**Arc welding robot arm**

**Who and why**
- For fabrication shops that run their own welding cells and mend them with their own fitters. A stopped arm costs them more than most spare parts.
- A floor-mounted six-axis arm, supplied ready for MIG/MAG welding. Middle price class.

**Targets**
- Reach 1,420 mm, from the base axis to the wrist centre.
- Payload 10 kg, torch included, centred up to 100 mm ahead of the tool face and 80 mm off its axis.
- Turns at least ±150° about its base, at 220°/s. The tool turns at 490°/s.
- Returns to a point within ±0.1 mm.
- At most 200 kg with its welding equipment.
- Running any of the three main axes past its end at full speed may spoil only cheap parts that are quick to change.
- One fitter exchanges a damaged wrist within two hours.

**Welding**
- 350 A at 60% duty, 1.2 mm wire, shielding gas, and lines for cooling water.
- Wire comes on 300 mm spools to ISO 544, with a 52 mm bore.
- Welding current must not find a way through the arm's bearings.

**Surroundings**
- Spatter, grinding dust and splashed water: the arm is sealed to IP54.

**Must fit**
- Pedestals with four M16 threads at 276 × 248 mm.
- Tools to ISO 9409-1-31.5-4-M5.
- Existing controllers: one motor cable (40 contacts, size 16 B) and one M23 data cable, which carries only 24 V and RS-485.

**Making**
- 1,000 a year, by a machine builder that buys its castings.
- Its ordinary mills take pieces up to about 600 mm. Longer ones queue for a single gantry mill.

---

**What loads the arm**

The worst static case is the arm stretched out level. I allow 25 kg for the link arm, 25 kg for the elbow with its drives, 10 kg for equipment on the elbow, 10 kg for the wrist and 10 kg of payload.

- Shoulder (A2): (25·0.30 + 25·0.70 + 10·0.74 + 10·1.15 + 10·1.45) × 9.81 ≈ 570 N m.
- Elbow (A3): (25·0.09 + 10·0.13 + 10·0.54 + 10·0.84) × 9.81 ≈ 170 N m.
- Base (A1) lifts no weight, but must start about 95 kg m², its motor's rotor included. Reaching 220°/s in a third of a second takes 95 × 11.5 ≈ 1,090 N m.

The links are 150 mm out to the shoulder, 610 mm to the elbow, and 660 mm with a 20 mm offset to the wrist: 150 + 610 + √(660² + 20²) = 1,420 mm.

**Layout: where motors, wire and cables go**

| Choice | Taken | Rejected, and why |
|---|---|---|
| Base drive | Motor beside the axis, hollow reducer | Motor on the axis: the cables must wrap round the 306 mm rim, with 0.9 m of slack for 340° |
| Link arm | One-sided | Fork: it must straddle the A2 motor, so it is over 340 mm wide, with a second plate and bearing |
| A5 and A6 motors | In the wrist, with belts | At the elbow, with shafts through A4: two nested shafts must pass the 21 mm bore of its drive, and each wrist exchange opens the gearing. Motors in the wrist cost A2 only 1.35 × 9.81 × 1.15 ≈ 15 N m |
| Wire feeder | Over the elbow | On the floor: saves A2 73 N m, but pushes wire through metres of moving hose instead of about one |

The one-sided link is twisted by what hangs beyond it: 55 kg × 9.81 × 0.18 m ≈ 97 N m. It is therefore a closed box, 86 mm wide at its waist, with a tunnel inside.

**Torque, axis by axis**

| Axis | Needed, N m | Motor × ratio × efficiency | Rated / peak, N m |
|---|---|---|---|
| A1 | 1,090 for a start | 7 × 115; the reducer sets the rating | 490 / 1,225 |
| A2 | 570 | 7 × 121 × 0.8 | 680 / 1,600 |
| A3 | 170 | 3.2 × 105 × 0.8 | 270 / 750 |
| A4 | 10 × 9.81 × 0.20 ≈ 20 | 0.65 × 80 × 0.65 | 34 / 74 |
| A5 | 20 | 0.4 × 100 × 0.65 | 26 / 57 |
| A6 | 10 × 9.81 × 0.08 = 8 | 0.4 × 62.5 × 0.64 | 16 / 34 |

A1 to A3 get cycloidal reducers whose own main bearings carry the joint. A4 to A6 get strain wave units with crossed roller bearings. Every axis motor has a spring-applied brake.

Play in the gear pair at A1 acts over the whole reach. Its 0.1 mm, at a 79.5 mm radius and behind a ratio of 32.5, moves the wrist centre by 0.1 / 79.5 / 32.5 × 1,420 ≈ 0.055 mm. That is why this pair is bought ground, with its reducer.

Screws in the load path: the worst overturning moment comes from a crash at A2, where the stop takes 31 kN at a lever of 103 mm, or 3,200 N m. That puts at most 4 × 3,200 / (16 × 0.204) ≈ 3.9 kN on each of the sixteen M8 screws under the column. Wrist and payload put about 69 N m on the A4 output, or 4 × 69 / (8 × 0.046) = 750 N on each of eight M4 screws. Both are well below preload, about 17 kN for an M8 and 4 kN for an M4 of class 8.8.

**Crashes that cost one small part**

At A2 and A3 the stops are aluminium cups with a buffer in the mouth, each held by one screw. The wall is meant to fold before the castings suffer; whether the elbow's aluminium block bears it has still to be worked out. At A2 it is 145 mm² × 215 MPa ≈ 31 kN over 16 mm, or 500 J, against about 370 J in the moving arm and up to 140 J in the motor's rotor. That leaves no reserve at full reach and speed. While the cup folds, the arm's weight adds up to 570 × 0.016 / 0.103 ≈ 89 J, and the motor's push up to 1,600 × 0.016 / 0.103 ≈ 249 J, so it is too weak: 848 J against 500 J. At the forward stop the lever is only 85 mm, and the motor adds up to 1,600 × 0.016 / 0.085 ≈ 301 J. The A2 cups must be longer and fold further, and at a higher force, because the motor there can push with up to 1,600 / 0.085 ≈ 18,800 N, 60% of what the cup holds. Their size has to be worked out, together with what castings and reducer bear.

At A3 the cup is 33 mm long, and folds at 20 kN over 18 mm, or 360 J. The moving arm brings about 130 J and the rotor up to 45 J. Meanwhile the arm's weight adds up to 170 × 0.018 / 0.100 ≈ 31 J, and the motor's push up to 750 × 0.018 / 0.100 = 135 J: 341 J in all. That leaves 5% between two estimates, so a crush test must prove the cup before release, or its wall must be thicker. A fold of 9 mm would take only 180 J, against 258 J. The two cups stand back to back on one block, so the longer fold costs A3 10° of its range, and leaves −132° to 158°. The conduit's clamp beside the block leaves no room for longer cups.

A1 has a tough 24 mm pin in the base. It bends, and is then driven out from below. The column must be lifted off first, because its rim covers the base. I estimate 600 J for the pin, against 550 J in the arm and up to 140 J in the rotor, so at full reach and speed it is too weak. The stop must become a crushable part that is changed from outside with the column in place, and takes 550 + 140 = 690 J and the motor's push besides; its size has to be worked out, and may cost some of the ±170°, but must leave ±150°.

**Pieces and processes**

| Pieces | Material | Process at 1,000 a year |
|---|---|---|
| Base, column, link arm | Ductile iron | Sand cast, milled: hollow shapes need cores, and the same link section in aluminium would bend more than twice as far |
| Elbow housing, wrist body, swivel, connection box | Aluminium A356, T6 | Sand cast, milled: each kilogram at the elbow costs A2 7 N m. The box, which doesn't load A2, needs only thin, tight walls |
| Wrist covers, box lid | Aluminium A356 | Gravity die cast: open shapes that need no sand core |
| Wrist shafts, sleeve, trunnion, tool flange | Steel C45 | Turned; the shafts' journals ground |
| A4 motor housing | Aluminium 6061-T6 | Turned |
| Feeder tray, cover, door | Steel DC01 | Cut or punched, bent |
| Feeder mount | Phenolic laminate | Milled |

The link arm is the only casting too long for the ordinary mills. Both its reducer seats are cut in one set-up on the gantry, which also keeps them parallel. Whether that one mill has the hours for 1,000 a year must be worked out.

Reducers, motors, bearings, seals, belts, torch, feed unit and conduit fittings are bought.

**Keeping welding current out of the bearings**

The feeder stands on a 16 mm laminate mount. The live feed unit has a further insulating plate and bushes inside the case. At the other end, a 4 mm insulating barrel separates the torch from its holder. The case is earthed, and has a separate stud for a heavy lead to the cell's earth bar.

The torch leans 10°. Its tip stays on the A6 axis while its hose passes beside the wrist.

**Cables and hoses**

The data cable carries no resolver signals, so a converter board sits in the box behind the base. From there the harness rises through a tube of 40 mm bore on the A1 axis. The cores lie loose and twist over about 350 mm: 170° / 0.35 m ≈ 490° a metre. A corrugated conduit then loops outside the shoulder and the elbow.

The wrist has its own harness through A4, plugged together behind a hatch in the elbow.

**Assembly and service**

1. Build the column with its reducer, lower it into the base, and screw it on from below.
2. Fit the A2 reducer, stops and link arm, then the A2 motor from the far side. The elbow follows in the same way.
3. Build the A4 drive and the whole wrist on the bench.
4. Put the wrist on the A4 output. Its eight screws are reached through a side hatch.
5. Pull and plug the harnesses, close the covers, fill the oil, then add feeder, spool holder and torch.

To exchange a wrist, the fitter takes off the torch, the side hatch and both belt covers, unplugs the two motors and undoes those eight screws. The harness stays in the arm, and the reducers stay closed.

**Check against the brief**

| Target | Verdict |
|---|---|
| Reach 1,420 mm | Met |
| Payload 10 kg at the stated offset | Met on static torque at all six axes |
| ±150° at 220°/s; tool 490°/s | Range ±170° with the present pin; that the new A1 stop leaves ±150° has still to be shown. The speeds need about 4,200 and 5,100 rpm, but the motors' rated power and torque give 2,700 and 3,600. Their torque curves must cover the rest, or faster motors are needed; then to be tested |
| ±0.1 mm | To be tested |
| 200 kg | Met by estimate: 176 kg |
| Cheap damage after an overrun | Missed at A1: the pin is too weak at full reach, and slow to change. Missed at A2, with 848 J against 500 J. Not shown at A3: 341 J against 360 J is too close without a crush test |
| Wrist exchanged in two hours | To be tested |
| 350 A at 60%, 1.2 mm wire | Met: torch rated 350 A at 60% |
| Gas and water lines | Gas met. Water only in part: two lines cross the feeder, but end at its front wall, and the torch has no connection for them. Torch and hose must become a water-cooled set that plugs on to both, with its weight checked against the 10 kg |
| ISO 544 spools | Met: 51 mm hub |
| No current through bearings | Feeder, spool hub and torch are insulated; to be tested |
| IP54 | Lip seals at A1 to A3 and gaskets under the covers, but no separate seals at A4 to A6; to be tested, and seals added there if water gets in |
| Pedestal, tool face, controller sockets | Met: four 18 mm holes at 276 × 248 mm; M5 threads on a 31.5 mm circle; one 16 B socket with 40 contacts and one M23 |
| Middle price | Not costed: bought units and castings have to be priced |

**What stays open**

- The outside conduit bends to a radius of about 60 mm, by estimate. That is tight for its size, so it is a wear part. If the makers of conduit and cables ask for more, the loop must be wider.
- The torch hose doesn't allow every combination of A4, A5 and A6. Which ones must be worked out before release, so that cell programs can respect them.
- A4 and A6 have no mechanical end stops, and rely on the controller. An overrun could tear the wrist's harness or the torch hose, so both axes need stops unless the controller's limits are proved.

The model that follows doesn't yet show the new A1 stop, the longer A2 cups or the water-cooled torch. The stops of A1 and A2, and the proof of those at A3, hold up its release, as an overrun there could still spoil costly parts. The torch must follow before the first delivery.

design.py (build123d, millimetres) builds the pieces and their assembly, and ends with product, the parts list, where each made piece names the folder of its shop programs. Its other words: bodies: what moves as one, the first standing still; joins: how the copies of a body hold; joints: a tree, each at 0 in the pose drawn; couples: gears, screws, belts and cables; cables: drawn only; order: each copy with the way it comes from, and how far; show: about six seconds of the product at work; stands: false if it is held, hung or bolted down; mounted: what a wall, door or bench holds; yearly: how many are made in a year; spec: the ratings, loads, sizes and flows of such a product; drives: what moves each axis; tools: tool points with their payload; harnesses: wires and cables with their ends, holds and runs, cut to length. Part 1 of 5:

FILE: design.py
"""Six-axis arc welding robot of 1,420 mm reach, with wire feeder, spool holder and torch, folded for transport."""

import math
from bisect import bisect
from functools import cache
from itertools import accumulate
from typing import NamedTuple

from build123d import *


# ---------------------------------------------------------------- Axes and pose
SHOULDER_OUT, SHOULDER_UP = 150, 450
LINK = 610
ELBOW_OFFSET = 20
FOREARM = 660
FLANGE_OUT = 80
POSE = {"A1": 7, "A2": -155, "A3": 155, "A4": 0, "A5": 84, "A6": 8}
LIMITS = {"A1": (-170, 170), "A2": (-185, 65), "A3": (-132, 158), "A4": (-185, 185), "A5": (-120, 120), "A6": (-350, 350)}
MASTERED = {"A1": 0, "A2": -90, "A3": 90, "A4": 0, "A5": 0, "A6": 0}  # here a gauge pin passes the hole or notch in both halves of each joint
GAUGE_D = 6

# Each link has its own frame; the column's is the product's. The link arm's z points away from the arm's middle plane.
BASE = Rot(0, 0, -POSE["A1"])
SHOULDER = Pos(SHOULDER_OUT, 0, SHOULDER_UP)
LINK_ARM = SHOULDER * Rot(0, POSE["A2"], 0) * Rot(90, 0, 0)
ELBOW = SHOULDER * Rot(0, POSE["A2"], 0) * Pos(LINK, 0, 0) * Rot(0, POSE["A3"], 0)
WRIST = ELBOW * Pos(FOREARM, 0, ELBOW_OFFSET)
SWIVEL = WRIST * Rot(0, POSE["A5"] - 90, 0)

# ---------------------------------------------------------------- Features that many pieces share
PITCH = {2: 0.4, 2.5: 0.45, 3: 0.5, 4: 0.7, 5: 0.8, 6: 1, 8: 1.25, 10: 1.5, 12: 1.75, 14: 1.5, 16: 2}  # M14 is the plugs' fine thread
CLEAR = {2.5: 2.9, 3: 3.4, 4: 4.5, 5: 5.5, 6: 6.6, 8: 9, 10: 11, 12: 13.5, 16: 18}
CLINCH = {4: (5.4, 7.9, 2), 5: (6.4, 8.7, 2)}  # self-clinching nuts: hole, diameter, height
UP = (Align.CENTER, Align.CENTER, Align.MIN)
CUT = Mode.SUBTRACT


def facing(way, x=0, y=0, z=0):
    """A plane through a point that looks along an axis."""
    normal = [(1 if way[0] == "+" else -1) * (way[1] == a) for a in "XYZ"]
    return Plane((x, y, z), x_dir=(0, 1, 0) if way[1] == "X" else (1, 0, 0), z_dir=normal)


def polar(r, angle, x=0, y=0):
    return x + r * math.cos(math.radians(angle)), y + r * math.sin(math.radians(angle))


def ring(d, count, start=0):
    return [polar(d / 2, start + 360 * k / count) for k in range(count)]


def grid(xs, ys):
    return [(x, y) for x in xs for y in ys]


def turned(*profile, rounds=()):
    """A solid of revolution about z from (radius, z) corners; rounds: (corner's number, radius)."""
    with BuildPart() as solid:
        with BuildSketch(Plane.XZ) as half:
            Polygon(*profile, align=None)
            for k, r in rounds:
                fillet(half.vertices().sort_by_distance((*profile[k], 0))[0], r)
        revolve(axis=Axis.Z)
    return solid.part


def rod(d, z0, z1, bore=0):
    return turned((bore / 2, z0), (d / 2, z0), (d / 2, z1), (bore / 2, z1))


def seat(d, depth, lead=0.5, above=0):
    """The room of a bore under z = 0, with its lead-in chamfer."""
    mouth = [(d / 2 + lead, 0), (d / 2 + lead, above)] if above else [(d / 2 + lead, 0)]
    return turned((0, -depth), (d / 2, -depth), (d / 2, -lead), *mouth, (0, above))


def boss(d, height, draft=5, edge=1.5):
    """A cast boss whose top, d across, lies on z = 0."""
    return turned((0, 0), (d / 2, 0), (d / 2 + height * math.tan(math.radians(draft)), -height), (0, -height), rounds=[(1, edge)] if edge else ())


def blend(casting, shape, r, mode=Mode.ADD):
    """Adds a shape to a casting that is being built, and rounds the edges where the two meet."""
    add(shape, mode=mode)
    fillet(casting.edges(Select.NEW), r)


def drafted(plan, z0, z1, draft=0):
    """A plan that is extruded from z0 to z1, and narrows on the way by its draft."""
    with BuildPart() as block:
        extrude(Pos(0, 0, z0) * plan, amount=abs(z1 - z0), dir=(0, 0, 1), taper=draft)
        if z1 < z0:
            mirror(about=Plane.XY.offset(z0), mode=Mode.REPLACE)
    return block.part


def outline(corners, r=0):
    area = sum(a[0] * b[1] - a[1] * b[0] for a, b in zip(corners, corners[1:] + corners[:1]))
    with BuildSketch() as plan:
        Polygon(*corners[:: 1 if area > 0 else -1], align=None)
        if r:
            fillet(plan.vertices(), r)
    return plan.sketch


def prism(corners, z0, z1, r=0, draft=0):
    return drafted(outline(corners, r), z0, z1, draft)


def slab(x0, x1, y0, y1, z0, z1, r=0, draft=0):
    return prism([(x0, y0), (x1, y0), (x1, y1), (x0, y1)], z0, z1, r, draft)


class Holes(NamedTuple):
    """A pattern of holes under a face. kind: drilled, reamed, tapped or clinched. A blind thread is drilled three pitches deeper."""

    face: Plane
    spots: list
    d: float
    depth: float
    kind: str = "drilled"
    through: bool = False
    counterbore: tuple = ()  # diameter, and height above the face
    countersink: float = 0

    def places(self, lift=0):
        return [self.face.location * Pos(x, y, lift) for x, y in self.spots]

    def pilot(self):
        """Diameter and depth of the drill."""
        if self.kind == "tapped":
            return self.d - PITCH[self.d], self.depth + (0 if self.through else 3 * PITCH[self.d])
        if self.kind == "reamed":
            return round(self.d) - 0.2, self.depth + (0 if self.through else 1.5)
        return self.d, self.depth

    def rooms(self):
        r, (drill, deep) = (CLINCH[self.d][0] if self.kind == "clinched" else self.d) / 2, self.pilot()
        mouth = [(0, 0), (r, 0)]
        if self.counterbore:
            mouth = [(0, self.counterbore[1]), (self.counterbore[0] / 2, self.counterbore[1]), (self.counterbore[0] / 2, 0), (r, 0)]
        if self.countersink:
            mouth = [(0, 0), (self.countersink / 2, 0), (r, r - self.countersink / 2)]
        step = [(drill / 2, -self.depth), (drill / 2, -deep)] if deep > self.depth else []
        room = turned(*mouth, (r, -self.depth), *step, (0, -deep - (0 if self.through else drill / 2 * math.tan(math.radians(20)))))
        return [place * room for place in self.places()]

    def threads(self):
        return [thread(self.d, a.position, b.position) for a, b in zip(self.places(), self.places(-self.depth))]


def tapped(face, spots, d, depth, through=False):
    return Holes(face, spots, d, depth, "tapped", through)


def clearance(face, spots, screw, depth, **head):
    return Holes(face, spots, CLEAR[screw], depth, through=True, **head)


def thread(d, start, end, male=False, pitch=None):
    return {"male": male, "d": d, "pitch": pitch or PITCH[d], "from": list(start), "to": list(end)}


def rooms(*patterns):
    return [room for pattern in patterns for room in pattern.rooms()]


def section(x, y0, y1, z0, z1, n, mid, slope):
    """The outline across X at x: y0 to y1 wide at height mid, z0 to z1 high. n: 2 an ellipse, 6 nearly square. Both halves lean in by slope."""
    y, half, edges = (y0 + y1) / 2, (y1 - y0) / 2, []
    for high in (z1 - mid, z0 - mid):
        lean = slope * abs(high)
        turns = [k * math.pi / 400 for k in range(401)]
        rise = [abs(math.sin(t)) ** (2 / n) if 0 < k < 400 else 0 for k, t in enumerate(turns)]
        fine = [(x, y + (half - lean * r) * math.copysign(abs(math.cos(t)) ** (2 / n), math.cos(t)), mid + high * r) for t, r in zip(turns, rise)]
        run = [0, *accumulate(math.dist(a, b) for a, b in zip(fine, fine[1:]))]
        spots = [(bisect(run, s := run[-1] * k / 12) - 1, s) for k in range(1, 12)]
        points = [Vector(fine[i]) + (Vector(fine[i + 1]) - Vector(fine[i])) * ((s - run[i]) / (run[i + 1] - run[i])) for i, s in spots]
        ways = [Vector(0, -lean, way * high).normalized() * (run[-1] / 12) for way in (1, -1)]
        edges.append(Edge.make_spline([Vector(fine[0]), *points, Vector(fine[-1])], ways, parameters=list(range(13)), scale=False))
    return Wire(edges)


def even(rows, count=14):
    """Rows at even steps, on curves that pass through the given ones and never overshoot them."""
    steps = [math.hypot(b[0] - a[0], max(abs(v - u) for u, v in zip(a[1:5], b[1:5]))) for a, b in zip(rows, rows[1:])]
    rates = [[(v - u) / h for u, v in zip(a, b)] for a, b, h in zip(rows, rows[1:], steps)]
    slopes = [rates[0], *([2 * p * q / (p + q) if p * q > 0 else 0 for p, q in zip(a, b)] for a, b in zip(rates, rates[1:])), rates[-1]]
    out = []
    for i in range(count):
        s, k = i * sum(steps) / (count - 1), 0
        while k < len(steps) - 1 and s > steps[k]:
            s, k = s - steps[k], k + 1
        t, h = s / steps[k], steps[k]
        weights = (1 + 2 * t) * (1 - t) ** 2, t * t * (3 - 2 * t), t * (1 - t) ** 2 * h, t * t * (t - 1) * h
        out.append([sum(w * v for w, v in zip(weights, values)) for values in zip(rows[k], rows[k + 1], slopes[k], slopes[k + 1])])
    return out


def body(rows, draft=1.5, at=Plane.XY):
    """A smooth solid along X through rows (x, y0, y1, z0, z1, n, mid); mid may be left off."""
    rows = [(*r[:6], r[6] if len(r) > 6 else (r[3] + r[4]) / 2) for r in rows]
    return Solid.make_loft([at * section(*r, math.tan(math.radians(draft))) for r in even(rows)])


# ---------------------------------------------------------------- Outer shapes of the castings
FOOT_L, FOOT_W, FOOT_T = 334, 307, 20
BASE_R, BASE_TOP = 148, 196
NECK_END, NECK_W, NECK_TOP = -227, 180, 188


@cache
def base_skin():
    with BuildPart() as base:
        add(slab(-FOOT_L / 2, FOOT_L / 2, -FOOT_W / 2, FOOT_W / 2, 0, FOOT_T, r=30, draft=3))
        fillet(base.edges().group_by(Axis.Z)[-1], 1.5)
        add(turned((0, 0), (BASE_R + 2, 0), (BASE_R - 2, BASE_TOP), (0, BASE_TOP), rounds=[(2, 3)]))
        root = turned((0, 0), (BASE_R + 12, 0), (BASE_R + 12, FOOT_T - 0.2), (BASE_R + 1.4, FOOT_T - 0.2), (BASE_R + 1, FOOT_T + 12), (0, FOOT_T + 12), rounds=[(3, 10)])
        add(root & slab(-FOOT_L / 2, FOOT_L / 2, 1 - FOOT_W / 2, FOOT_W / 2 - 1, 0, 2 * FOOT_T, draft=3))
        with BuildPart() as neck:  # carries the connection box
            add(slab(NECK_END - 30, -100, -NECK_W / 2, NECK_W / 2, 0, NECK_TOP, draft=1.5))
            fillet(neck.edges().group_by(Axis.Z)[-1].filter_by(Axis.X), 14)
            split(bisect_by=facing("+X", NECK_END))
    return base.part


UPRIGHT = Plane((0, 0, 0), x_dir=(0, 0, 1), z_dir=(0, 1, 0))  # rows: height, rear, front, right, left
RIM_Z, SHELF_Z, DECK_Z, RIM_R = 199, 213, 228, 153
DRUM_R, DRUM_FACE, DRUM_BACK = 104, 105, 42
COLUMN_ROWS = [(206, -120, 116, -130, -33, 2.1), (250, -119, 138, -120, -37, 2.4), (300, -113, 178, -110, -41, 2.7), (350, -96, 216, -104, -44, 3.2),
               (400, -54, 236, -102, -45, 3.8), (450, -6, 238, -102, -45, 4), (495, 34, 216, -102, -45, 4), (528, 92, 190, -98, -49, 4)]
GUSSET_ROWS = [(203, 42, 134, -100, 62, 2.2), (260, 48, 142, -96, 28, 2.4), (320, 62, 160, -92, -18, 2.6), (385, 90, 180, -88, -54, 2.6)]
CLIP_SHELF_AT, CLIP_SHELF_R = (-36, -6), 150
A1_GAUGE_AT, A1_GAUGE_EAR = (-184, -52), 14
SKIRT_FOOT = [*(polar(RIM_R - 5, a) for a in (-140, -116, -92, -68, -46)), (124, -74), (110, -50)]
SKIRT_TOP = [(-80, -100), (-45, -116), (10, -117), (70, -112), (125, -104), (158, -86), (140, -60)]
CREASE = Plane((0, 0, 258), x_dir=(1, 0, 0.3), z_dir=(-0.3, 0, 1))  # the skirt runs into the upright just under it
SPOOL_SHELF = (-96, 42, 90, 222)
A1_MOTOR_ANGLE, A1_CENTRES = 112, 102
A1_MOTOR_AT = polar(A1_CENTRES, A1_MOTOR_ANGLE)
A1_MOTOR_Z = 232
EYE_SEAT = facing("+Z", SHOULDER_OUT, -60, SHOULDER_UP + DRUM_R + 1)
A2_AXIS = facing("-Y", SHOULDER_OUT, 0, SHOULDER_UP)


def bow(points):
    """A curve through points, closed by its chord."""
    return Wire([Edge.make_spline([Vector(p) for p in points], parameters=list(range(len(points)))), Edge.make_line(points[-1], points[0])])


def clip_shelf():
    """A round rim behind the upright, with the ear that masters A1."""
    with BuildPart() as shelf:
        with BuildSketch(Plane.XY.offset(RIM_Z)) as plan:
            with Locations(CLIP_SHELF_AT):
                Circle(CLIP_SHELF_R)
            with Locations(A1_GAUGE_AT):
                Circle(A1_GAUGE_EAR)
            fillet(plan.vertices().sort_by_distance((*A1_GAUGE_AT, 0))[:3].sort_by(Axis.X)[:2], 20)
        extrude(amount=SHELF_Z - RIM_Z, taper=4)
        fillet(shelf.edges().group_by(Axis.Z)[-1], 5)
    return shelf.part


@cache
def column_skin():
    with BuildPart() as column:
        add([body(COLUMN_ROWS, at=UPRIGHT), body(GUSSET_ROWS, at=UPRIGHT)])
        blend(column, turned((0, RIM_Z), (RIM_R, RIM_Z), (RIM_R - 0.5, SHELF_Z - 2), (RIM_R - 16, DECK_Z), (0, DECK_Z), rounds=[(2, 5), (3, 10)]), 8)
        blend(column, A2_AXIS * turned((0, DRUM_BACK), (DRUM_R - 1, DRUM_BACK), (DRUM_R, 72), (DRUM_R - 1, DRUM_FACE), (0, DRUM_FACE), rounds=[(1, 12), (2, 200), (3, 3)]), 8)
        add(Solid.make_loft([Pos(0, 0, SHELF_Z - 0.5) * bow(SKIRT_FOOT), CREASE * bow(SKIRT_TOP)]))
        add(clip_shelf())
        add(slab(*SPOOL_SHELF, RIM_Z, SHELF_Z + 2, r=14, draft=3))
        with Locations(A1_MOTOR_AT):
            add(slab(-67, 67, -67, 67, RIM_Z, A1_MOTOR_Z, r=22, draft=3))
    return column.part


LINK_R = (93, 70)  # at shoulder and elbow
LINK_WAIST_R = 1180
LINK_INNER, HORN_FOOT, LINK_PARTING = 138, 141, 156
LINK_ARCH = [(-100, 185), (290, 227), (690, 165)]
HUB_R, HUB_ROOT, HUB_END = (89, 79), (90.5, 66), (109, 93)
GROOVE_Z, GROOVE_R, GROOVE_ENDS = 224, 27, (92, 465)
CLAMP_XS, CLAMP_SPAN = (256, 318), 66
HORNS = [(0, -133, 118), (LINK, -1, 102)]  # hub, direction and reach
GAUGE_HORN = (0, 100, 121)
A2_FLANKS = [Rot(0, 0, -41) * Pos(111, 0), Rot(0, 0, -53) * Pos(107, 0) * Rot(0, 0, 30)]  # of the A2 stop lug; x runs out along each flank
A2_LUG_END, A2_LUG_TIPS = 118, (6, 0)  # how far the lug reaches toward the column, and out along each flank
SWELL, SWELL_R, SWELL_END = Pos(76, -82.5) * Rot(0, 0, -75), 220, 198  # the side swells to the lug, and has run out at this height


def link_plan():
    """Two discs joined by hollow arcs."""
    a, b = (r + LINK_WAIST_R for r in LINK_R)
    x = (a * a - b * b + LINK * LINK) / (2 * LINK)
    y = math.sqrt(a * a - x * x)
    p, q = (x * LINK_R[0] / a, y * LINK_R[0] / a), (LINK + (x - LINK) * LINK_R[1] / b, y * LINK_R[1] / b)
    with BuildLine() as plan:
        ThreePointArc(p, (-LINK_R[0], 0), (p[0], -p[1]))
        ThreePointArc((p[0], -p[1]), (x, LINK_WAIST_R - y), (q[0], -q[1]))
        ThreePointArc((q[0], -q[1]), (LINK + LINK_R[1], 0), q)
        ThreePointArc(q, (x, y - LINK_WAIST_R), p)
    return Face(plan.wire())


def a2_stop_lug():
    """A low bump that carries the link's side on toward the column. Its flanks meet the buffers squarely."""
    tips, roots = ([tuple((flank * Pos(out, 0)).position)[:2] for flank, out in zip(A2_FLANKS, outs)] for outs in (A2_LUG_TIPS, (-36, -36)))
    crown = [(-24, LINK_INNER + 1), (-0.4, LINK_INNER + 1), (0, LINK_PARTING), (-0.3, LINK_PARTING + 12), (-8, SWELL_END), (-24, SWELL_END)]
    with BuildPart() as lug:
        add(SWELL * Pos(-SWELL_R, 0) * Rot(0, 0, 90) * turned(*((SWELL_R + out, z) for out, z in crown), rounds=[(1, 8), (3, 80)]))
        add(SWELL * slab(-22, 1, -70, 70, LINK_INNER, SWELL_END), mode=Mode.INTERSECT)
        add(drafted(outline(tips + roots[::-1], 9), LINK_PARTING - 6, A2_LUG_END, 1.2))
        fillet(lug.edges().group_by(Axis.Z)[0], 6.5)
    return lug.part


def horn(reach):
    ear = [(reach - 66, -56), (reach + 11, 0), (reach - 66, 56)]
    with BuildPart() as lug:
        add(prism(ear, LINK_PARTING, HORN_FOOT, r=16, draft=3))
        add(prism(ear, LINK_PARTING, LINK_PARTING + 6, r=16, draft=8))
        fillet(lug.edges().group_by(Axis.Z)[-1] + lug.edges().group_by(Axis.Z)[0], 5.5)
    return lug.part


@cache
def link_skin():
    with BuildPart() as link:
        add(drafted(link_plan(), LINK_PARTING, LINK_PARTING + 80, 2))
        with BuildSketch(Plane.XZ):  # the arched outer face
            with BuildLine():
                ThreePointArc(*LINK_ARCH)
                Polyline(LINK_ARCH[2], (LINK_ARCH[2][0], 260), (LINK_ARCH[0][0], 260), LINK_ARCH[0])
            make_face()
        extrude(amount=120, both=True, mode=CUT)
        fillet(link.faces().sort_by(Axis.Z)[-1].edges(), 7)
        add(drafted(link_plan(), LINK_PARTING, LINK_INNER, 3))
        fillet(link.faces().sort_by(Axis.Z)[0].edges(), 12)
        for x, r, root, end in zip((0, LINK), HUB_R, HUB_ROOT, HUB_END):
            add(Pos(x, 0) * turned((0, end), (r, end), (root, LINK_PARTING - 1), (0, LINK_PARTING - 1), rounds=[(1, 2)]))
        for x, angle, reach in (*HORNS, GAUGE_HORN):
            with Locations(Pos(x, 0) * Rot(0, 0, angle)):
                add(horn(reach))
        with BuildSketch(Plane.XY.offset(GROOVE_Z)):  # the conduit's groove, which runs out at both ends
            with BuildLine():
                bed = Line((CLAMP_XS[0] - 46, GROOVE_R), (CLAMP_XS[1] + 20, GROOVE_R))
                TangentArc(bed @ 0, (GROOVE_ENDS[0], 0), tangent=(-1, 0))
                TangentArc(bed @ 1, (GROOVE_ENDS[1], 0), tangent=(1, 0))
                Line((GROOVE_ENDS[0], 0), (GROOVE_ENDS[1], 0))
            make_face()
        groove = revolve(axis=Axis((0, 0, GROOVE_Z), (1, 0, 0)), mode=Mode.PRIVATE)
        add(groove, mode=CUT)
    return link.part


SEAM, SEAM_R = 321, 57
ELBOW_ROWS = [(-12, -62, 40, -66, 73, 2.8, ELBOW_OFFSET), (50, -70, 50, -62, 79, 2.7, ELBOW_OFFSET), (110, -67, 56, -48, 79, 2.6, ELBOW_OFFSET), (180, -61, 58, -41, 79, 2.4, ELBOW_OFFSET),
              (250, -58, 58, -38, 78, 2.15, ELBOW_OFFSET), (SEAM + 6, -SEAM_R, SEAM_R, ELBOW_OFFSET - SEAM_R, ELBOW_OFFSET + SEAM_R, 2, ELBOW_OFFSET)]
RING_R, RING_FACE, RING_BACK = 95, 90, -56
A3_AXIS = facing("-Y")


@cache
def elbow_skin():
    with BuildPart() as elbow:
        add(body(ELBOW_ROWS))
        blend(elbow, A3_AXIS * turned((0, RING_BACK), (74.5, RING_BACK), (78, 26), (RING_R, 70), (RING_R - 0.5, RING_FACE), (0, RING_FACE), rounds=[(1, 1.5), (2, 60), (3, 30), (4, 5)]), 10)
    return elbow.part


WRIST_REAR, COVER_REAR = SEAM + 1 - FOREARM, -175
WRIST_HALF, WRIST_HIGH, NOSE_R, WRIST_EDGE = 57, 51, 43, 22
COVER_JOINT = 46
PAD_X, PAD_Y, PAD_Z = -242, -19, 57


def cheek_plan(inset=0, rear=COVER_REAR):
    """The wrist from the side: a taper that ends in a round nose about A5."""
    slope = math.atan2(WRIST_HIGH, -COVER_REAR) - math.asin(NOSE_R / math.hypot(WRIST_HIGH, COVER_REAR))
    x, y = polar(NOSE_R - inset, 90 - math.degrees(slope))
    high = y + (x - rear) * math.tan(slope)
    with BuildLine() as plan:
        Polyline((x, y), (rear, high), (rear, -high), (x, -y))
        ThreePointArc((x, -y), (NOSE_R - inset, 0), (x, y))
    return Face(plan.wire())


@cache
def fork_skin():
    """The front of the wrist together with both covers."""
    with BuildPart() as fork:
        extrude(Plane.XZ * cheek_plan(), amount=WRIST_HALF, both=True)
        fillet([e for e in fork.edges() if abs(e.center().Y) > WRIST_HALF - 1 and e.center().X > COVER_REAR + 1], WRIST_EDGE)
    return fork.part


@cache
def wrist_skin():
    with BuildPart() as wrist:
        for x, high, r in ((WRIST_REAR - 3, SEAM_R, SEAM_R - 2), (-290, 56, 45), (-230, 53.5, 30)):
            with BuildSketch(Plane.YZ.offset(x)):
                RectangleRounded(2 * WRIST_HALF, 2 * high, r)
        add(fork_skin().faces().sort_by(Axis.X)[0])
        loft()
        add(fork_skin())
        add(facing("+Z", PAD_X, PAD_Y, PAD_Z) * boss(46, 16, draft=10))  # pad for a media plug
        add(slab(PAD_X, -182, -17, 17, 46, PAD_Z - 1, r=4, draft=8))
        add(slab(-310, PAD_X, -9, 17, 50, PAD_Z + 0.6, r=4, draft=8))
        add(facing("-Z", PAD_X, PAD_Y, PAD_Z - 1.2) * boss(35, 3, draft=50, edge=0), mode=CUT)  # its dished top
    return wrist.part


# ---------------------------------------------------------------- Standard parts
CAP_HEAD = {3: (5.5, 2.5), 4: (7, 3), 5: (8.5, 4), 6: (10, 5), 8: (13, 6), 10: (16, 8), 12: (18, 10)}  # diameter, key


def hexagon(flats, z0, z1, sides=6):
    with BuildPart() as bar:
        with BuildSketch(Plane.XY.offset(z0)):
            RegularPolygon(flats / 2, sides, major_radius=False, rotation=180 / sides)
        extrude(amount=z1 - z0)
    return bar.part


@cache
def make_screw(standard, d, length):
    r, (head, key) = d / 2, CAP_HEAD[d]
    tip = [(0, -length), (0.8 * r, -length), (r, 0.2 * r - length)]
    with BuildPart() as screw:
        if standard == "ISO4762":
            top = d
            add(turned(*tip, (r, 0), (head / 2, 0), (head / 2, 0.9 * d), (head / 2 - 0.1 * d, d), (0, d)))
        elif standard == "ISO7380":
            top, key = 0.55 * d, 0.62 * d
            add(turned(*tip, (r, 0), (0.95 * d, 0), (0.95 * d, 0.1 * d), (0.75 * d, 0.38 * d), (0.42 * d, top), (0, top)))
        elif standard == "ISO10642":
            top, key = 0, 0.62 * d
            add(turned(*tip, (r, -0.62 * d), (1.12 * d, 0), (0, 0)))
        else:
            top, key = 0, r
            add(turned(*tip, (r, 0), (0, 0)))
        add(hexagon(key, top - 0.45 * d, top), mode=CUT)
    return screw.part


def make_nut(d, flats, high):
    with BuildPart() as nut:
        add(hexagon(flats, 0, high))
        Hole(d / 2)
    return nut.part


def make_clinch_nut(d):
    hole, across, high = CLINCH[d]
    return turned((d / 2, -0.9), (hole / 2, -0.9), (hole / 2, 0), (across / 2, 0), (across / 2, high), (d / 2, high))


def make_spring_pin(d, length):
    with BuildPart() as pin:
        add(turned((0.3 * d, 0), (0.4 * d, 0), (d / 2, -0.45), (d / 2, 0.45 - length), (0.4 * d, -length), (0.3 * d, -length)))
        add(slab(-0.06 * d, 0.06 * d, -d, 0, -length, 0), mode=CUT)
    return pin.part


def make_dowel(d, length):
    return turned((0, 0), (0.4 * d, 0), (d / 2, 0.1 * d), (d / 2, length - 0.1 * d), (0.4 * d, length), (0, length))


SQUEEZED = 0.8  # of a flat gasket's thickness


def gasket(plan, spots, screw, t):
    """Cut from NBR sheet, for a joint whose gap starts at z = 0"""
    with BuildPart() as sheet:
        with BuildSketch(Plane.XY.offset((SQUEEZED - 1) * t / 2)):
            add(plan)
            with Locations(*spots):
                Circle(CLEAR[screw] / 2, mode=CUT)
        extrude(amount=t, dir=(0, 0, 1))
    return sheet.part


class Bearing(NamedTuple):
    bore: float
    outside: float
    width: float
    race: float  # over the inner ring

    @property
    def seat(self):
        """The housing's bore, N7."""
        return self.outside - 0.012

    @property
    def easy_seat(self):
        """A bore in which the ring slides or is bonded, and keeps its play."""
        return self.outside + 0.02


B685, B688, B698, B608 = Bearing(5, 11, 5, 6.9), Bearing(8, 16, 5, 10.6), Bearing(8, 19, 6, 11.5), Bearing(8, 22, 7, 12.5)
B6805, B6808, B6812 = Bearing(25, 37, 7, 28.8), Bearing(40, 52, 7, 45), Bearing(60, 78, 10, 66.3)
PRESS = 0.02  # a pressed shaft is so much over its hole
SNUG = 0.006  # and a bearing's journal so much over its ring
SLIP = 0.04  # a pilot's clearance
EASE = 0.05  # and so much more in a milled register of 95 or over, which takes a bought unit


def make_inner_ring(b):
    return rod(b.race, 0, b.width, b.bore)


def make_outer_ring(b):
    with BuildPart() as outer:
        add(rod(b.outside, 0, b.width, b.race + 0.1))
        chamfer(outer.edges().filter_by(GeomType.CIRCLE).sort_by(SortBy.RADIUS)[-2:], 0.3)
    return outer.part


def make_lip_seal(shaft, outside, width):
    r, big = shaft / 2, outside / 2
    return turned((r + 1.8, 0), (big - 0.6, 0), (big, 0.8), (big, width), (big - 2.2, width), (big - 2.2, 2.2), (r + 3, 2.2), (r + 3, width - 1), (r + 1.6, width - 1), (r, 0.68 * width))


O_CORD, O_GROOVE = 2, (2.7, 1.6)


def make_o_ring(bore):
    with BuildPart() as cord:
        Torus((bore + O_CORD) / 2, O_CORD / 2)
    return cord.part


def o_groove(bore):
    return rod(bore + O_CORD + O_GROOVE[0], 0, O_GROOVE[1], bore + O_CORD - O_GROOVE[0])


IN_GROOVE = Pos(0, 0, O_GROOVE[1] / 2)


def make_oil_plug():
    with BuildPart() as plug:
        add(turned((0, -12), (7, -12), (7, 0), (9.5, 0), (9.5, 2.5), (9, 3), (0, 3)))
        add(hexagon(6, -4, 3), mode=CUT)
    return plug.part


def make_drain_plug():
    """DIN 906; its thread seals by a taper"""
    return rod(14, -10, 0) - hexagon(7, -5, 0)


EYE_STUD = (12, 20.5)


def make_lifting_eye():
    """DIN 580."""
    r, length = EYE_STUD[0] / 2, EYE_STUD[1]
    with BuildPart() as eye:
        add(turned((0, -length), (r - 1, -length), (r, 1 - length), (r, 0), (15, 0), (15, 4.5), (7, 10), (0, 10)))
        with Locations(Plane.XZ * Pos(0, 26)):
            Torus(21, 6)
        add(rod(40, -2, 0, 2 * r), mode=CUT)
    return eye.part


BUFFER_T, BUFFER_STEM, OVERRUN = 4, 3, 1.2  # an axis meets its buffer so many degrees past its limit


class Stop(NamedTuple):
    """An aluminium cup, screwed to a milled seat, with a buffer pushed into its mouth. A crash folds its wall, and it is then unscrewed and replaced"""

    d: float
    bore: float
    top: float
    floor: float
    screw: int
    screw_l: int

    @property
    def length(self):
        return self.top + BUFFER_T

    def thread(self, place):
        return tapped(Plane(place), [(0, 0)], self.screw, self.screw_l - self.floor + 2 * PITCH[self.screw])


A2_STOP = Stop(21, 16, 30, 3, 8, 16)  # 31 kN over 16 mm: 500 J
A3_STOP = Stop(17, 13, 33, 3, 5, 10)  # 20 kN over 18 mm: 360 J


def make_stop_cup(stop):
    with BuildPart() as cup:
        Cylinder(stop.d / 2, stop.top, align=UP)
        add(Pos(0, 0, stop.top) * seat(stop.bore, stop.top - stop.floor, 0.3), mode=CUT)
        Hole(CLEAR[stop.screw] / 2)
    return cup.part


def make_buffer(stop):
    stem, foot, r = stop.bore / 2 + 0.1, stop.top - BUFFER_STEM, stop.d / 2 - 0.5
    return turned((0, foot), (stem - 0.5, foot), (stem, foot + 0.5), (stem, stop.top), (r, stop.top), (r, stop.length), (0, stop.length), rounds=[(5, 1)])


A1_BACKLASH = 0.05  # comes off the teeth of each gear


def teeth(module, count, backlash=A1_BACKLASH):
    """The outline of an involute spur gear, with a tooth on x."""
    pitch = module * count / 2
    base, root, tip = pitch * math.cos(math.radians(20)), pitch - 1.25 * module, pitch + module
    involute = lambda r: math.tan(math.acos(base / r)) - math.acos(base / r)
    half = lambda r: math.degrees((math.pi * module / 2 - backlash) / (2 * pitch) + involute(pitch) - involute(max(r, base)))
    edges = []
    for k in range(count):
        turn = 360 * k / count
        rise, fall = ([polar(r, turn + side * half(r)) for r in (root, pitch, tip)] for side in (-1, 1))
        edges += [Edge.make_three_point_arc(*rise), Edge.make_line(rise[2], fall[2]), Edge.make_three_point_arc(*fall[::-1]),
                  Edge.make_line(fall[0], polar(root, turn + 360 / count - half(root)))]
    return Face(Wire(edges))


# ---------------------------------------------------------------- Servo motors: flange on z = 0, shaft toward -z
class Motor(NamedTuple):
    square: float
    length: float
    flange: float
    pilot: float
    circle: float
    screw: float
    shaft: float
    shaft_l: float
    rotor: float
    key: tuple = ()  # width, height, length, depth in the shaft

    def spots(self):
        return ring(self.circle, 4 if self.key else 2, 45)

    def zones(self):
        """Where the stack, the brake and the resolver begin and end."""
        return [(round(a * self.length), round(b * self.length)) for a, b in ((0.14, 0.6), (0.66, 0.8), (0.84, 0.95))]

    def sockets(self):
        """The mouths of the power and the signal socket; z is the way out."""
        if self.key:
            return [facing("-Y", -self.square / 2 - 16, 14, self.length - back).location for back in (48, 16)]
        return [Plane((-6, self.square / 2 + 5, z), x_dir=(0, 0, 1), z_dir=(-1, 0, 0)).location for z in (43, 60)]


MAIN_MOTOR = Motor(126, 154, 12, 110, 130, 8, 24, 50, 72, (8, 7, 32, 4))
ELBOW_MOTOR = Motor(104, 156, 10, 95, 115, 6, 19, 40, 50, (6, 6, 25, 3.5))
WRIST_MOTOR = Motor(40, 82, 5, 30, 46, 4, 8, 13, 21)
COLLAR_L = 6  # from a main motor's flange to the shoulder of its shaft
SIGNAL_SOCKET = 16.2  # Micro-Fit 2x5
WRIST_SHAFT, PULLEY_KEY = WRIST_MOTOR.shaft, (2, 2, 8, 1.2)


@cache
def make_motor_housing(m):
    half, (stack, brake, resolver) = m.square / 2, m.zones()
    notch = m.circle / 2 * math.sqrt(0.5) - CAP_HEAD[m.screw][0] / 2 - 0.5
    with BuildPart() as housing:
        with BuildSketch():
            Rectangle(m.square, m.square)
            Circle(m.circle / 2 + 1.4 * m.screw - 1, mode=Mode.INTERSECT)
        extrude(amount=m.length)
        chamfer(housing.edges().group_by(Axis.Z)[-1], m.square / 40)
        with PolarLocations(0, 4):  # the corners are cut back for the screws
            add(slab(notch, m.square, notch, m.square, m.flange, m.length, r=m.screw), mode=CUT)
        for z in (stack[1], brake[1]):  # joints of the end shields
            add(slab(-half - 1, half + 1, -half - 1, half + 1, z, z + 1) - slab(0.6 - half, half - 0.6, 0.6 - half, half - 0.6, z, z + 1), mode=CUT)
        add(turned((0, -2.5), (m.pilot / 2 - 0.5, -2.5), ((m.pilot - SLIP) / 2, -2), ((m.pilot - SLIP) / 2, 0), (0, 0)))
        add(rooms(clearance(facing("+Z", z=m.flange), m.spots(), m.screw, m.flange)), mode=CUT)
        add(rod(1.25 * m.shaft + 0.1, -3, resolver[1]), mode=CUT)
        add([rod(m.rotor + 1.2, stack[0] - 0.3, stack[1] + 0.3), rod(0.75 * m.square, *brake), rod(0.55 * m.square, *resolver)], mode=CUT)
        if m.key:
            add(o_groove(m.pilot + 2), mode=CUT)
            for mouth in m.sockets():  # angled M17 sockets
                add(mouth * (rod(20, -36, 0) + slab(0, 17, -9, 9, -34, -14) - rod(17, -10, 0, 13)))
        else:
            for mouth, (wide, high, deep) in zip(m.sockets(), ((10.2, 7.2, 6.2), (12.3, 5.3, 4.7))):  # Micro-Fit 2x3 and DF11 2x5
                add(mouth * (slab(-wide / 2 - 1.4, wide / 2 + 1.4, -5.7, 5.7, -11, 0) - slab(-wide / 2, wide / 2, -high / 2, high / 2, -deep, 0)))
    return housing.part


def keyed_at(m):
    return facing("+X", m.shaft / 2 - m.key[3], 0, -(m.shaft_l + COLLAR_L) / 2).location * Rot(0, 0, 90)


@cache
def make_key(wide, high, long, _):
    with BuildPart() as key:
        with BuildSketch():
            SlotOverall(long, wide)
        extrude(amount=high)
    return key.part


KEY_FLOOR = WRIST_SHAFT / 2 - PULLEY_KEY[3]
KEY_TOP = KEY_FLOOR + PULLEY_KEY[1]


def pulley_key_at(z):
    return facing("+X", KEY_FLOOR, 0, z).location * Rot(0, 0, 90)


def pulley_keyway(end):
    """It is open at the shaft's end."""
    wide, high, long, deep = PULLEY_KEY
    return pulley_key_at(end) * make_key(wide, high, 2 * long, deep)


@cache
def make_motor_rotor(m):
    stack, _, resolver = m.zones()
    with BuildPart() as rotor:
        add([rod(m.shaft, -m.shaft_l, 0), rod(1.25 * m.shaft, -COLLAR_L if m.key else -3, resolver[1] - 1), rod(m.rotor, *stack)])
        chamfer(rotor.edges().sort_by(Axis.Z)[0], 0.5)
        if m.key:
            add(keyed_at(m) * make_key(*m.key), mode=CUT)
            add(rooms(shaft_thread(m)), mode=CUT)
        else:
            add(pulley_keyway(-m.shaft_l), mode=CUT)
    return rotor.part


def shaft_thread(m):
    return tapped(facing("-Z", z=-m.shaft_l), [(0, 0)], m.screw, 19)


def make_motor_brake(m):
    return rod(0.75 * m.square, *m.zones()[1], 1.25 * m.shaft + 1)


def make_motor_resolver(m):
    return rod(0.55 * m.square, *m.zones()[2], 1.25 * m.shaft + 1)


# ---------------------------------------------------------------- Cycloidal reducers: the flange seats on z = 0, the output looks to +z
class Cycloid(NamedTuple):
    flange_d: float
    flange: float
    circle: float
    count: int
    screw: float
    spigot_d: float
    spigot: float
    nose_d: float
    carrier_d: float
    face: float
    out_circle: float
    out_screw: float

    def spots(self):
        return ring(self.circle, self.count, 180 / self.count)

    def out_spots(self):
        return ring(self.out_circle, 8, 22.5)


A1_GEAR = Cycloid(222, 22, 204, 16, 8, 176, 22, 176, 150, 51, 120, 12)
A2_GEAR = Cycloid(189, 18, 175, 16, 8, 154, 10, 140, 120, 72, 86, 12)
A3_GEAR = Cycloid(163, 14, 150, 16, 6, 133, 10, 120, 102, 64, 74, 10)
CARRIER_PILOT = 4
A1_CARRIER_THREADS = tapped(facing("+Z", z=A1_GEAR.face), A1_GEAR.out_spots(), A1_GEAR.out_screw, 20)
A1_MODULE, PINION_TEETH, CENTRE_TEETH = 1.5, 30, 106
TUBE_D, TUBE_BORE = 45, 40
NOSE_SHORT = 6  # the case ends so far behind the carrier's face
A1_OUTPUT_SEAL, A1_NOSE = (A1_GEAR.carrier_d, 170, 15), facing("-Z", z=A1_GEAR.face - NOSE_SHORT).location  # holds the oil over the carrier


@cache
def make_reducer_case(g):
    spigot, inner = (g.spigot_d - SLIP) / 2, g.carrier_d / 2 + 0.05
    with BuildPart() as case:
        add(turned((inner, -g.spigot), (spigot - 1, -g.spigot), (spigot, 1 - g.spigot), (spigot, 0), (g.flange_d / 2, 0), (g.flange_d / 2, g.flange), (g.nose_d / 2, g.flange),
                   (g.nose_d / 2, g.face - 9), (g.nose_d / 2 - 1.5, g.face - NOSE_SHORT), (inner, g.face - NOSE_SHORT), (inner, 20), (inner - 4, 20), (inner - 4, 2), (inner, 2)))
        add([o_groove(g.spigot_d + 2), *rooms(clearance(facing("+Z", z=g.flange), g.spots(), g.screw, g.flange))], mode=CUT)
        if g is A1_GEAR:
            add(A1_NOSE * Rot(180, 0, 0) * seat(*A1_OUTPUT_SEAL[1:]), mode=CUT)
    return case.part


@cache
def make_reducer_carrier(g):
    r = (g.carrier_d - SLIP) / 2
    with BuildPart() as carrier:
        add(turned((0, -g.spigot), (r, -g.spigot), (r, 1.95), (r - 4, 1.95), (r - 4, 20.05), (r, 20.05), (r, g.face - 0.8), (r - 0.8, g.face), (0, g.face)))
        if g is A1_GEAR:
            add([rod(TUBE_D + 3, 0, g.face), rod(62.1, -g.spigot, 0.1), rod(68.1, -10.1, 0.1), *rooms(A1_CARRIER_THREADS)], mode=CUT)
        else:
            add([rod(40, -g.spigot, 26), rod(22, 0, g.face)], mode=CUT)
            add(rooms(clearance(facing("+Z", z=g.face), g.out_spots(), g.out_screw, g.face + g.spigot)), mode=CUT)
    return carrier.part


@cache
def make_centre_gear():
    shoulder = A1_SEAT - CENTRE_BEARING_Z
    with BuildPart() as gear:
        extrude(Pos(0, 0, -53) * teeth(A1_MODULE, CENTRE_TEETH), amount=16, dir=(0, 0, 1))
        add([rod(62, -53, 0), rod(68, -10, 0)])  # the hub runs in a bearing of the carrier, and in one under the column's deck
        add([rod(66, shoulder, -50), rod(B6812.bore + 2 * SNUG, shoulder - B6812.width, -50)])
        add([rod(TUBE_D + 3, shoulder - B6812.width, 0), rod(140, -53, -45, 72)], mode=CUT)
    return gear.part


INPUT_GRIP = 46  # length of an input gear beyond the motor's shaft


@cache
def make_input_gear(m):
    end = -m.shaft_l - INPUT_GRIP
    with BuildPart() as gear:
        extrude(Pos(0, 0, end) * teeth(1.25, 15), amount=14, dir=(0, 0, 1))
        add([rod(15, end, -m.shaft_l), rod(38, -m.shaft_l - 8, -COLLAR_L)])
        add([rod(m.shaft + 0.02, -m.shaft_l - 1, 0), rod(CLEAR[m.screw], end, 0)], mode=CUT)
        add(slab(0, keyway_top(m), -m.key[0] / 2, m.key[0] / 2, -m.shaft_l, 0), mode=CUT)
    return gear.part


def keyway_top(m):
    return m.shaft / 2 + m.key[1] - m.key[3] + 0.3


# ---------------------------------------------------------------- A4 drive: the reducer's flange seats on z = 0, the wrist is toward +z
A4_BODY, A4_BACK, A4_FLANGE_D, A4_FLANGE, A4_OUT_D, A4_OUT = 74, -25.5, 95, 8, 62, 19
A4_INPUT_D, A4_INPUT_END, A4_BORE = 34, -33, 21
A4_SPOTS, A4_OUT_SPOTS = ring(84, 12), ring(46, 8)
A4_OUT_THREADS = tapped(facing("+Z", z=A4_OUT), A4_OUT_SPOTS, 4, 10)
A4_TUBE_THREADS = tapped(facing("+Z", z=A4_OUT), ring(27, 3, 15), 3, 6.5)
A4_BACK_THREADS = tapped(facing("-Z", z=A4_BACK), ring(66.5, 4, 45), 3, 10)
STATOR_D, STATOR_BORE, STACK, ROTOR_BORE = 60, 44, (-53, -35), 33
A4_BEARING_Z, A4_SHIELD, A4_BRAKE_END, A4_RESOLVER_END, A4_SHAFT_END = -68, -70, -88, -104, -110
BRAKE_SPIGOT, RESOLVER_SPIGOT = 34, 44
A4_REAR_SPOTS, A4_HUB_BORE, A4_FLAT = ring(50, 3, 60), B6805.bore + 2 * SLIP, 11.8
LINER_D, LINER_WALL, LINER_ENDS = 18, 1, (-115, 118)
A4_SOCKET = facing("-Z", 22.5, 0, A4_RESOLVER_END - 11).location * Rot(0, 0, 90)
RESOLVER_THREAD = tapped(facing("+X", 17.1, 0, A4_SHAFT_END + 3), [(0, 0)], 3, 17.1 - A4_FLAT, through=True)


def d_bore(d, flat, z0, z1):
    """The room of a bore for a shaft with a flat."""
    return rod(d, z0, z1) - slab(flat + SLIP, d, -d, d, z0, z1)


@cache
def make_a4_reducer_housing():
    r = (A4_BODY - SLIP) / 2
    with BuildPart() as case:
        add(turned((13.05, A4_BACK), (22, A4_BACK), (22, A4_BACK - 2), ((STATOR_D - SLIP) / 2, A4_BACK - 2), ((STATOR_D - SLIP) / 2, A4_BACK), (r - 0.5, A4_BACK), (r, A4_BACK + 0.5), (r, 0),
                   (A4_FLANGE_D / 2, 0), (A4_FLANGE_D / 2, A4_FLANGE), (r, A4_FLANGE), (r, 14), (A4_OUT_D / 2 + 0.05, 14), (A4_OUT_D / 2 + 0.05, 2), (13.05, 2)))
        add(rooms(clearance(facing("+Z", z=A4_FLANGE), A4_SPOTS, 3, A4_FLANGE), A4_BACK_THREADS), mode=CUT)
    return case.part


def make_a4_reducer_output():
    with BuildPart() as disc:
        add(rod(A4_OUT_D - SLIP, 2.1, A4_OUT, LINER_D + 0.05))
        add([rod(26.1, 0, 10), *rooms(A4_OUT_THREADS, A4_TUBE_THREADS)], mode=CUT)
    return disc.part


def make_a4_wave_generator():
    return turned((A4_BORE / 2, A4_INPUT_END), (A4_INPUT_D / 2, A4_INPUT_END), (A4_INPUT_D / 2, A4_BACK - 0.1), (13, A4_BACK - 0.1), (13, 9.9), (A4_BORE / 2, 9.9))


def make_a4_stator():
    with BuildPart() as stator:
        add([rod(STATOR_D - SLIP, *STACK, STATOR_BORE), rod(STATOR_D - 5, STACK[0] - 5, STACK[1] + 5, STATOR_BORE + 1)])
    return stator.part


def make_a4_rotor():
    return rod(STATOR_BORE - 1.2, *STACK, ROTOR_BORE)


def make_a4_brake():
    with BuildPart() as brake:
        add([rod(58, A4_BRAKE_END, A4_SHIELD, 30), rod(BRAKE_SPIGOT - SLIP, A4_SHIELD, A4_SHIELD + 1.5, 30)])
        add(rod(RESOLVER_SPIGOT, A4_BRAKE_END, A4_BRAKE_END + 2), mode=CUT)
        add([rod(44, A4_SHIELD - 6, A4_SHIELD - 2), *rooms(clearance(facing("+Z", z=A4_SHIELD), A4_REAR_SPOTS, 3, A4_SHIELD - A4_BRAKE_END))], mode=CUT)
    return brake.part


def make_a4_brake_disc():
    """Its hub sits on the shaft's flat, between the bearing and the resolver's rotor."""
    with BuildPart() as disc:
        add([rod(43, A4_SHIELD - 5.8, A4_SHIELD - 2.2), rod(28.5, A4_BRAKE_END - 1, A4_BEARING_Z)])
        add(d_bore(A4_HUB_BORE, A4_FLAT, A4_RESOLVER_END, A4_BEARING_Z), mode=CUT)
    return disc.part


def make_a4_resolver_stator():
    with BuildPart() as stator:
        add([rod(58, A4_RESOLVER_END, A4_BRAKE_END, 35), rod(RESOLVER_SPIGOT - SLIP, A4_BRAKE_END, A4_BRAKE_END + 1.5, 41)])
        with PolarLocations(0, 16):  # slots between its teeth
            add(slab(17, 20, -0.8, 0.8, A4_RESOLVER_END + 3, A4_BRAKE_END), mode=CUT)
        add(rooms(clearance(facing("+Z", z=A4_BRAKE_END), A4_REAR_SPOTS, 3, A4_BRAKE_END - A4_RESOLVER_END)), mode=CUT)
        add(A4_SOCKET * (slab(-9.5, 9.5, -4.6, 4.6, -11, 0) - slab(-SIGNAL_SOCKET / 2, SIGNAL_SOCKET / 2, -3.6, 3.6, -6.2, 0)))
    return stator.part


def make_a4_resolver_rotor():
    with BuildPart() as rotor:
        add(rod(34.2, A4_SHAFT_END, A4_BRAKE_END - 1))
        add([d_bore(A4_HUB_BORE, A4_FLAT, A4_SHAFT_END, A4_BEARING_Z), *rooms(RESOLVER_THREAD)], mode=CUT)
    return rotor.part


# ---------------------------------------------------------------- Wrist gearing
A5_GEAR_D, A5_GEAR_L, A5_OUT_D = 70, 27, 52  # its back lies on z = 0, its output looks to +z
A5_BACK_THREADS = tapped(facing("-Z"), ring(54, 8), 3, 7)
A5_OUT_SPOTS = [polar(21, 45 * k - 45) for k in range(7)]  # none where the A6 shaft passes
A5_OUT_THREADS = tapped(facing("+Z", z=A5_GEAR_L), A5_OUT_SPOTS, 4, 10)
WAVE_BORE, WAVE_FLAT = 7, 3
A5_REGISTER, PILOT_FLOOR = (22, 3), 21  # the recess in its back, and the seat of the input shaft's second bearing


def make_a5_reducer_housing():
    with BuildPart() as case:
        add(turned((7, 0), (A5_GEAR_D / 2, 0), (A5_GEAR_D / 2, A5_GEAR_L - 3), (A5_OUT_D / 2 + 0.05, A5_GEAR_L - 3), (A5_OUT_D / 2 + 0.05, 15), (22, 15), (22, 4), (7, 4)))
        add([rod(A5_REGISTER[0], 0, A5_REGISTER[1]), *rooms(A5_BACK_THREADS)], mode=CUT)
    return case.part


def make_a5_reducer_output():
    with BuildPart() as disc:
        add(rod(A5_OUT_D - SLIP, 15.1, A5_GEAR_L))
        add([rod(B685.seat, 0, PILOT_FLOOR), rod(B685.race + 2, 0, PILOT_FLOOR + 1), *rooms(A5_OUT_THREADS)], mode=CUT)
    return disc.part


def make_wave_generator(d):
    with BuildPart() as cam:
        add(turned((0, 2), (5.2, 2), (5.2, 4.1), (d / 2 - 0.05, 4.1), (d / 2 - 0.05, 14.9), (0, 14.9)))
        add(d_bore(WAVE_BORE, WAVE_FLAT, 0, 16), mode=CUT)
    return cam.part


BARREL_D, A6_GEAR_TOP, SWIVEL_END, BARREL_END, A6_OUT = 72, 38, 60, 74, 71  # from A5, toward the tool
A6_GEAR_D = 54
A6_SPOTS, A6_OUT_SPOTS = ring(63, 6), ring(48.2, 8, 22.5)
A6_OUT_THREADS = tapped(facing("+Z", z=A6_OUT), A6_OUT_SPOTS, 3, 7)

def make_a6_reducer_housing():
    r, big = (A6_GEAR_D - SLIP) / 2, BARREL_D / 2
    with BuildPart() as case:
        add(turned((9, A6_GEAR_TOP), (r, A6_GEAR_TOP), (r, SWIVEL_END), (big, SWIVEL_END), (big, 66), (big - 0.4, 66.4), (big, 66.8), (big, BARREL_END - 1), (big - 1, BARREL_END), (28.1, BARREL_END),
                   (28.1, A6_OUT - 1), (26.55, A6_OUT - 1), (26.55, 62), (19, 62), (19, A6_GEAR_TOP + 4), (9, A6_GEAR_TOP + 4)))
        add(rooms(clearance(facing("+Z", z=SWIVEL_END + 10), A6_SPOTS, 3, 10, counterbore=(6, 5)), A6_GAUGE), mode=CUT)
    return case.part


def make_a6_reducer_output():
    with BuildPart() as disc:
        add([rod(53, 62.1, A6_OUT), rod(37, A6_GEAR_TOP + 15, 63), rod(20 - SLIP, A6_OUT, A6_OUT + 2.5)])
        add(rooms(A6_OUT_THREADS), mode=CUT)
    return disc.part


MITRE_TEETH, MITRE_BORE, MITRE_BACK = 17, 6, 16  # module 1
CROSS_PIN, CROSS_PIN_AT = (2, 10), facing("+Y", z=12.8)


@cache
def make_mitre_gear():
    """The pitch cone's apex is the origin, and the hub lies toward +z."""
    r, s = MITRE_TEETH / 2, math.sqrt(0.5)
    flank = [(-1.5, 0.85), (-0.6, 0.85), (0, 0.73), (0.5, 0.55), (1, 0.28)]  # height over the pitch cone, half thickness
    heel = [Vector(r + h * s, side * w, r - h * s) for side in (1, -1) for h, w in flank[::side]]
    root = (r - 1.25 * s, r + 1.25 * s)
    with BuildPart() as gear:
        add(turned((MITRE_BORE / 2, 0.68 * root[1]), (0.68 * root[0], 0.68 * root[1]), (1.02 * root[0], 1.02 * root[1]), (1.02 * root[0], 11.5), (5.2, 11.5), (5.2, MITRE_BACK), (MITRE_BORE / 2, MITRE_BACK)))
        with PolarLocations(0, MITRE_TEETH, 90):
            add(Solid.make_loft([Wire.make_polygon([p * f for p in heel]) for f in (0.7, 1)], ruled=True))
        add(CROSS_PIN_AT * rod(CROSS_PIN[0], -6, 6), mode=CUT)
    return gear.part


BELT_PITCH, BELT_W, BELT_Y = 3, 8, 48.2
PULLEY_TEETH = (24, 30)
PULLEY_R = [n * BELT_PITCH / (2 * math.pi) for n in PULLEY_TEETH]
BELT_TEETH = {"A5": 125, "A6": 96}


def belt_centres(axis):
    straight = (BELT_TEETH[axis] * BELT_PITCH - math.pi * sum(PULLEY_R)) / 2
    return straight - (PULLEY_R[1] - PULLEY_R[0]) ** 2 / (2 * straight)


def on_belt(axis, s, h):
    """The point s along the loop from the top of the motor's pulley, and h outside the pitch line. The driven pulley is the origin."""
    (r1, r2), c = PULLEY_R, belt_centres(axis)
    a = math.asin((r2 - r1) / c)
    run, wrap, lean = c * math.cos(a), r2 * (math.pi + 2 * a), math.degrees(a)
    if s < run:
        return polar(s, lean, *polar(r1 + h, 90 + lean, -c))
    if s < run + wrap:
        return polar(r2 + h, 90 + lean - math.degrees((s - run) / r2))
    if s < 2 * run + wrap:
        return polar(s - run - wrap, 180 - lean, *polar(r2 + h, -90 - lean))
    return polar(r1 + h, -90 - lean - math.degrees((s - 2 * run - wrap) / r1), -c)


def pulley_turns(axis):
    """Each pulley's turn that lays its grooves under the belt's teeth, with the set screw between the two runs."""
    c = belt_centres(axis)
    x1, y1 = on_belt(axis, (BELT_TEETH[axis] - 0.5) * BELT_PITCH, 0)
    x2, y2 = on_belt(axis, (c // BELT_PITCH + 2.5) * BELT_PITCH, 0)
    return Rot(0, 0, math.degrees(math.atan2(y1, x1 + c)) % (360 / PULLEY_TEETH[0])), Rot(0, 0, 180 + math.degrees(math.atan2(y2, x2)) % (360 / PULLEY_TEETH[1]))


@cache
def make_belt(axis):
    tooth = [(-1, -0.38), (-0.5, -1.45), (0.5, -1.45), (1, -0.38)]
    (r1, r2), c = PULLEY_R, belt_centres(axis)
    lean = math.degrees(math.asin((r2 - r1) / c))
    with BuildPart() as belt:
        with BuildSketch():
            with BuildLine():
                small = CenterArc((-c, 0), r1 + 0.8, 90 + lean, 180 - 2 * lean)
                large = CenterArc((0, 0), r2 + 0.8, -90 - lean, 180 + 2 * lean)
                Line(small @ 1, large @ 0)
                Line(large @ 1, small @ 0)
            make_face()
            add(outline([on_belt(axis, (k + 0.5) * BELT_PITCH + u, h) for k in range(BELT_TEETH[axis]) for u, h in tooth]), mode=CUT)
        extrude(amount=BELT_W / 2, both=True)
    return belt.part


@cache
def make_pulley(which):
    r, face = PULLEY_R[which] - 0.38, BELT_W / 2 + 0.2
    with BuildPart() as pulley:
        with BuildSketch():
            Circle(r)
            with PolarLocations(r, PULLEY_TEETH[which]):
                SlotOverall(2.6, 2.05, mode=CUT)
        extrude(amount=face, both=True)
        add([rod(2 * r + 3.6, face, face + 0.7), rod(2 * r + 3.6, -face - 0.7, -face)])
        add([rod(WRIST_SHAFT + 0.02, -6, 6), facing("+X") * rod(3, 0, r + 1)], mode=CUT)
        add(slab(0, KEY_TOP + 0.2, -PULLEY_KEY[0] / 2 - 0.005, PULLEY_KEY[0] / 2 + 0.005, -6, 6), mode=CUT)
    return pulley.part


# ---------------------------------------------------------------- Cable holders
CONDUIT_D = 31.2
CLAMP_L, CLAMP_W, CLAMP_H, BALL_D, BLOCK_L, BLOCK_SPAN = 80, 24, 28, 47, 74, 57
FITTING_D, FITTING_BORE, FITTING_NECK, FITTING_BEND, FITTING_SOCKET = 42, 32, 16, 30, (46, 24)
CLIP_SIZES, CLIP_SCREW, CLIP_RISE, SMALL_RISE = {"Wide cable clip": 24, "Cable clip": 18, "Small cable clip": 11, "Fine cable clip": 8}, 19, 14, 8
CLIP_SPACER, ELBOW_BUNDLE, GRIP_D = 25, 15, 24


def make_cable_clip(d, rise=CLIP_RISE):
    """A rubber-lined P-clip; the bundle runs along x, and the screw stands on +y."""
    with BuildPart() as clip:
        add(facing("+X", z=rise) * rod(2 * rise - 0.4, -8, 8))
        add(slab(-7.5, 7.5, 0, CLIP_SCREW + 7.5, 0, 2, r=3))
        add([facing("+X", z=rise) * rod(d, -9, 9), Pos(0, CLIP_SCREW) * rod(6.4, 0, 2)], mode=CUT)
    return clip.part


def make_cable_grip():
    """A slit rubber sleeve, which two ties close round the A4 tube and round the wires where they stop twisting"""
    return turned((LINER_D / 2 - 0.2, -10), (GRIP_D / 2, -10), (GRIP_D / 2, 10), (3.8, 10), (3.8, 0), (LINER_D / 2 - 0.2, 0), rounds=[(2, 1.5), (3, 1.5)])


def make_grip_tie():
    with BuildPart() as tie:
        add([rod(GRIP_D + 2.4, -1.8, 1.8), slab(GRIP_D / 2, GRIP_D / 2 + 4.6, -3.2, 3.2, -3.1, 3.1, r=1)])
        Hole(GRIP_D / 2)
    return tie.part


def make_edge_ring():
    """Keeps the twisting wires off the other end of the A4 tube"""
    r = LINER_D / 2
    return turned((r, -3), (r + 2.5, -3), (r + 2.5, 3), (r - LINER_WALL - 0.2, 3), (r - LINER_WALL - 0.2, 0), (r, 0), rounds=[(3, 2.5)])


def make_link_clamp():
    """The conduit runs along x, and the lower half is a saddle that lies in the link's groove."""
    with BuildPart() as clamp:
        add(slab(-CLAMP_W / 2, CLAMP_W / 2, -CLAMP_L / 2, CLAMP_L / 2, 0, CLAMP_H, r=5))
        chamfer(clamp.edges().group_by(Axis.Z)[-1], 1)
        add(facing("+X") * rod(2 * GROOVE_R - 2, -CLAMP_W / 2, CLAMP_W / 2))
        with Locations(facing("+X")):  # the seat of the ball, which opens to both sides
            Sphere(BALL_D / 2, mode=CUT)
        add([facing(side) * turned((0, 5), (BALL_D / 2 - 1, 5), (BALL_D / 2 + 1, CLAMP_W / 2), (0, CLAMP_W / 2)) for side in ("+X", "-X")], mode=CUT)
        with GridLocations(0, CLAMP_SPAN, 1, 2):
            Hole(CLEAR[6] / 2)
    return clamp.part


def make_clamp_ball():
    """Grips the conduit's ribs. It is aimed along the loop, and the clamp's screws then lock it"""
    with BuildPart() as ball:
        with Locations(facing("+X")):
            Sphere(BALL_D / 2)
            add(rod(2 * BALL_D, -CLAMP_W / 2, CLAMP_W / 2, CONDUIT_D), mode=Mode.INTERSECT)
    return ball.part
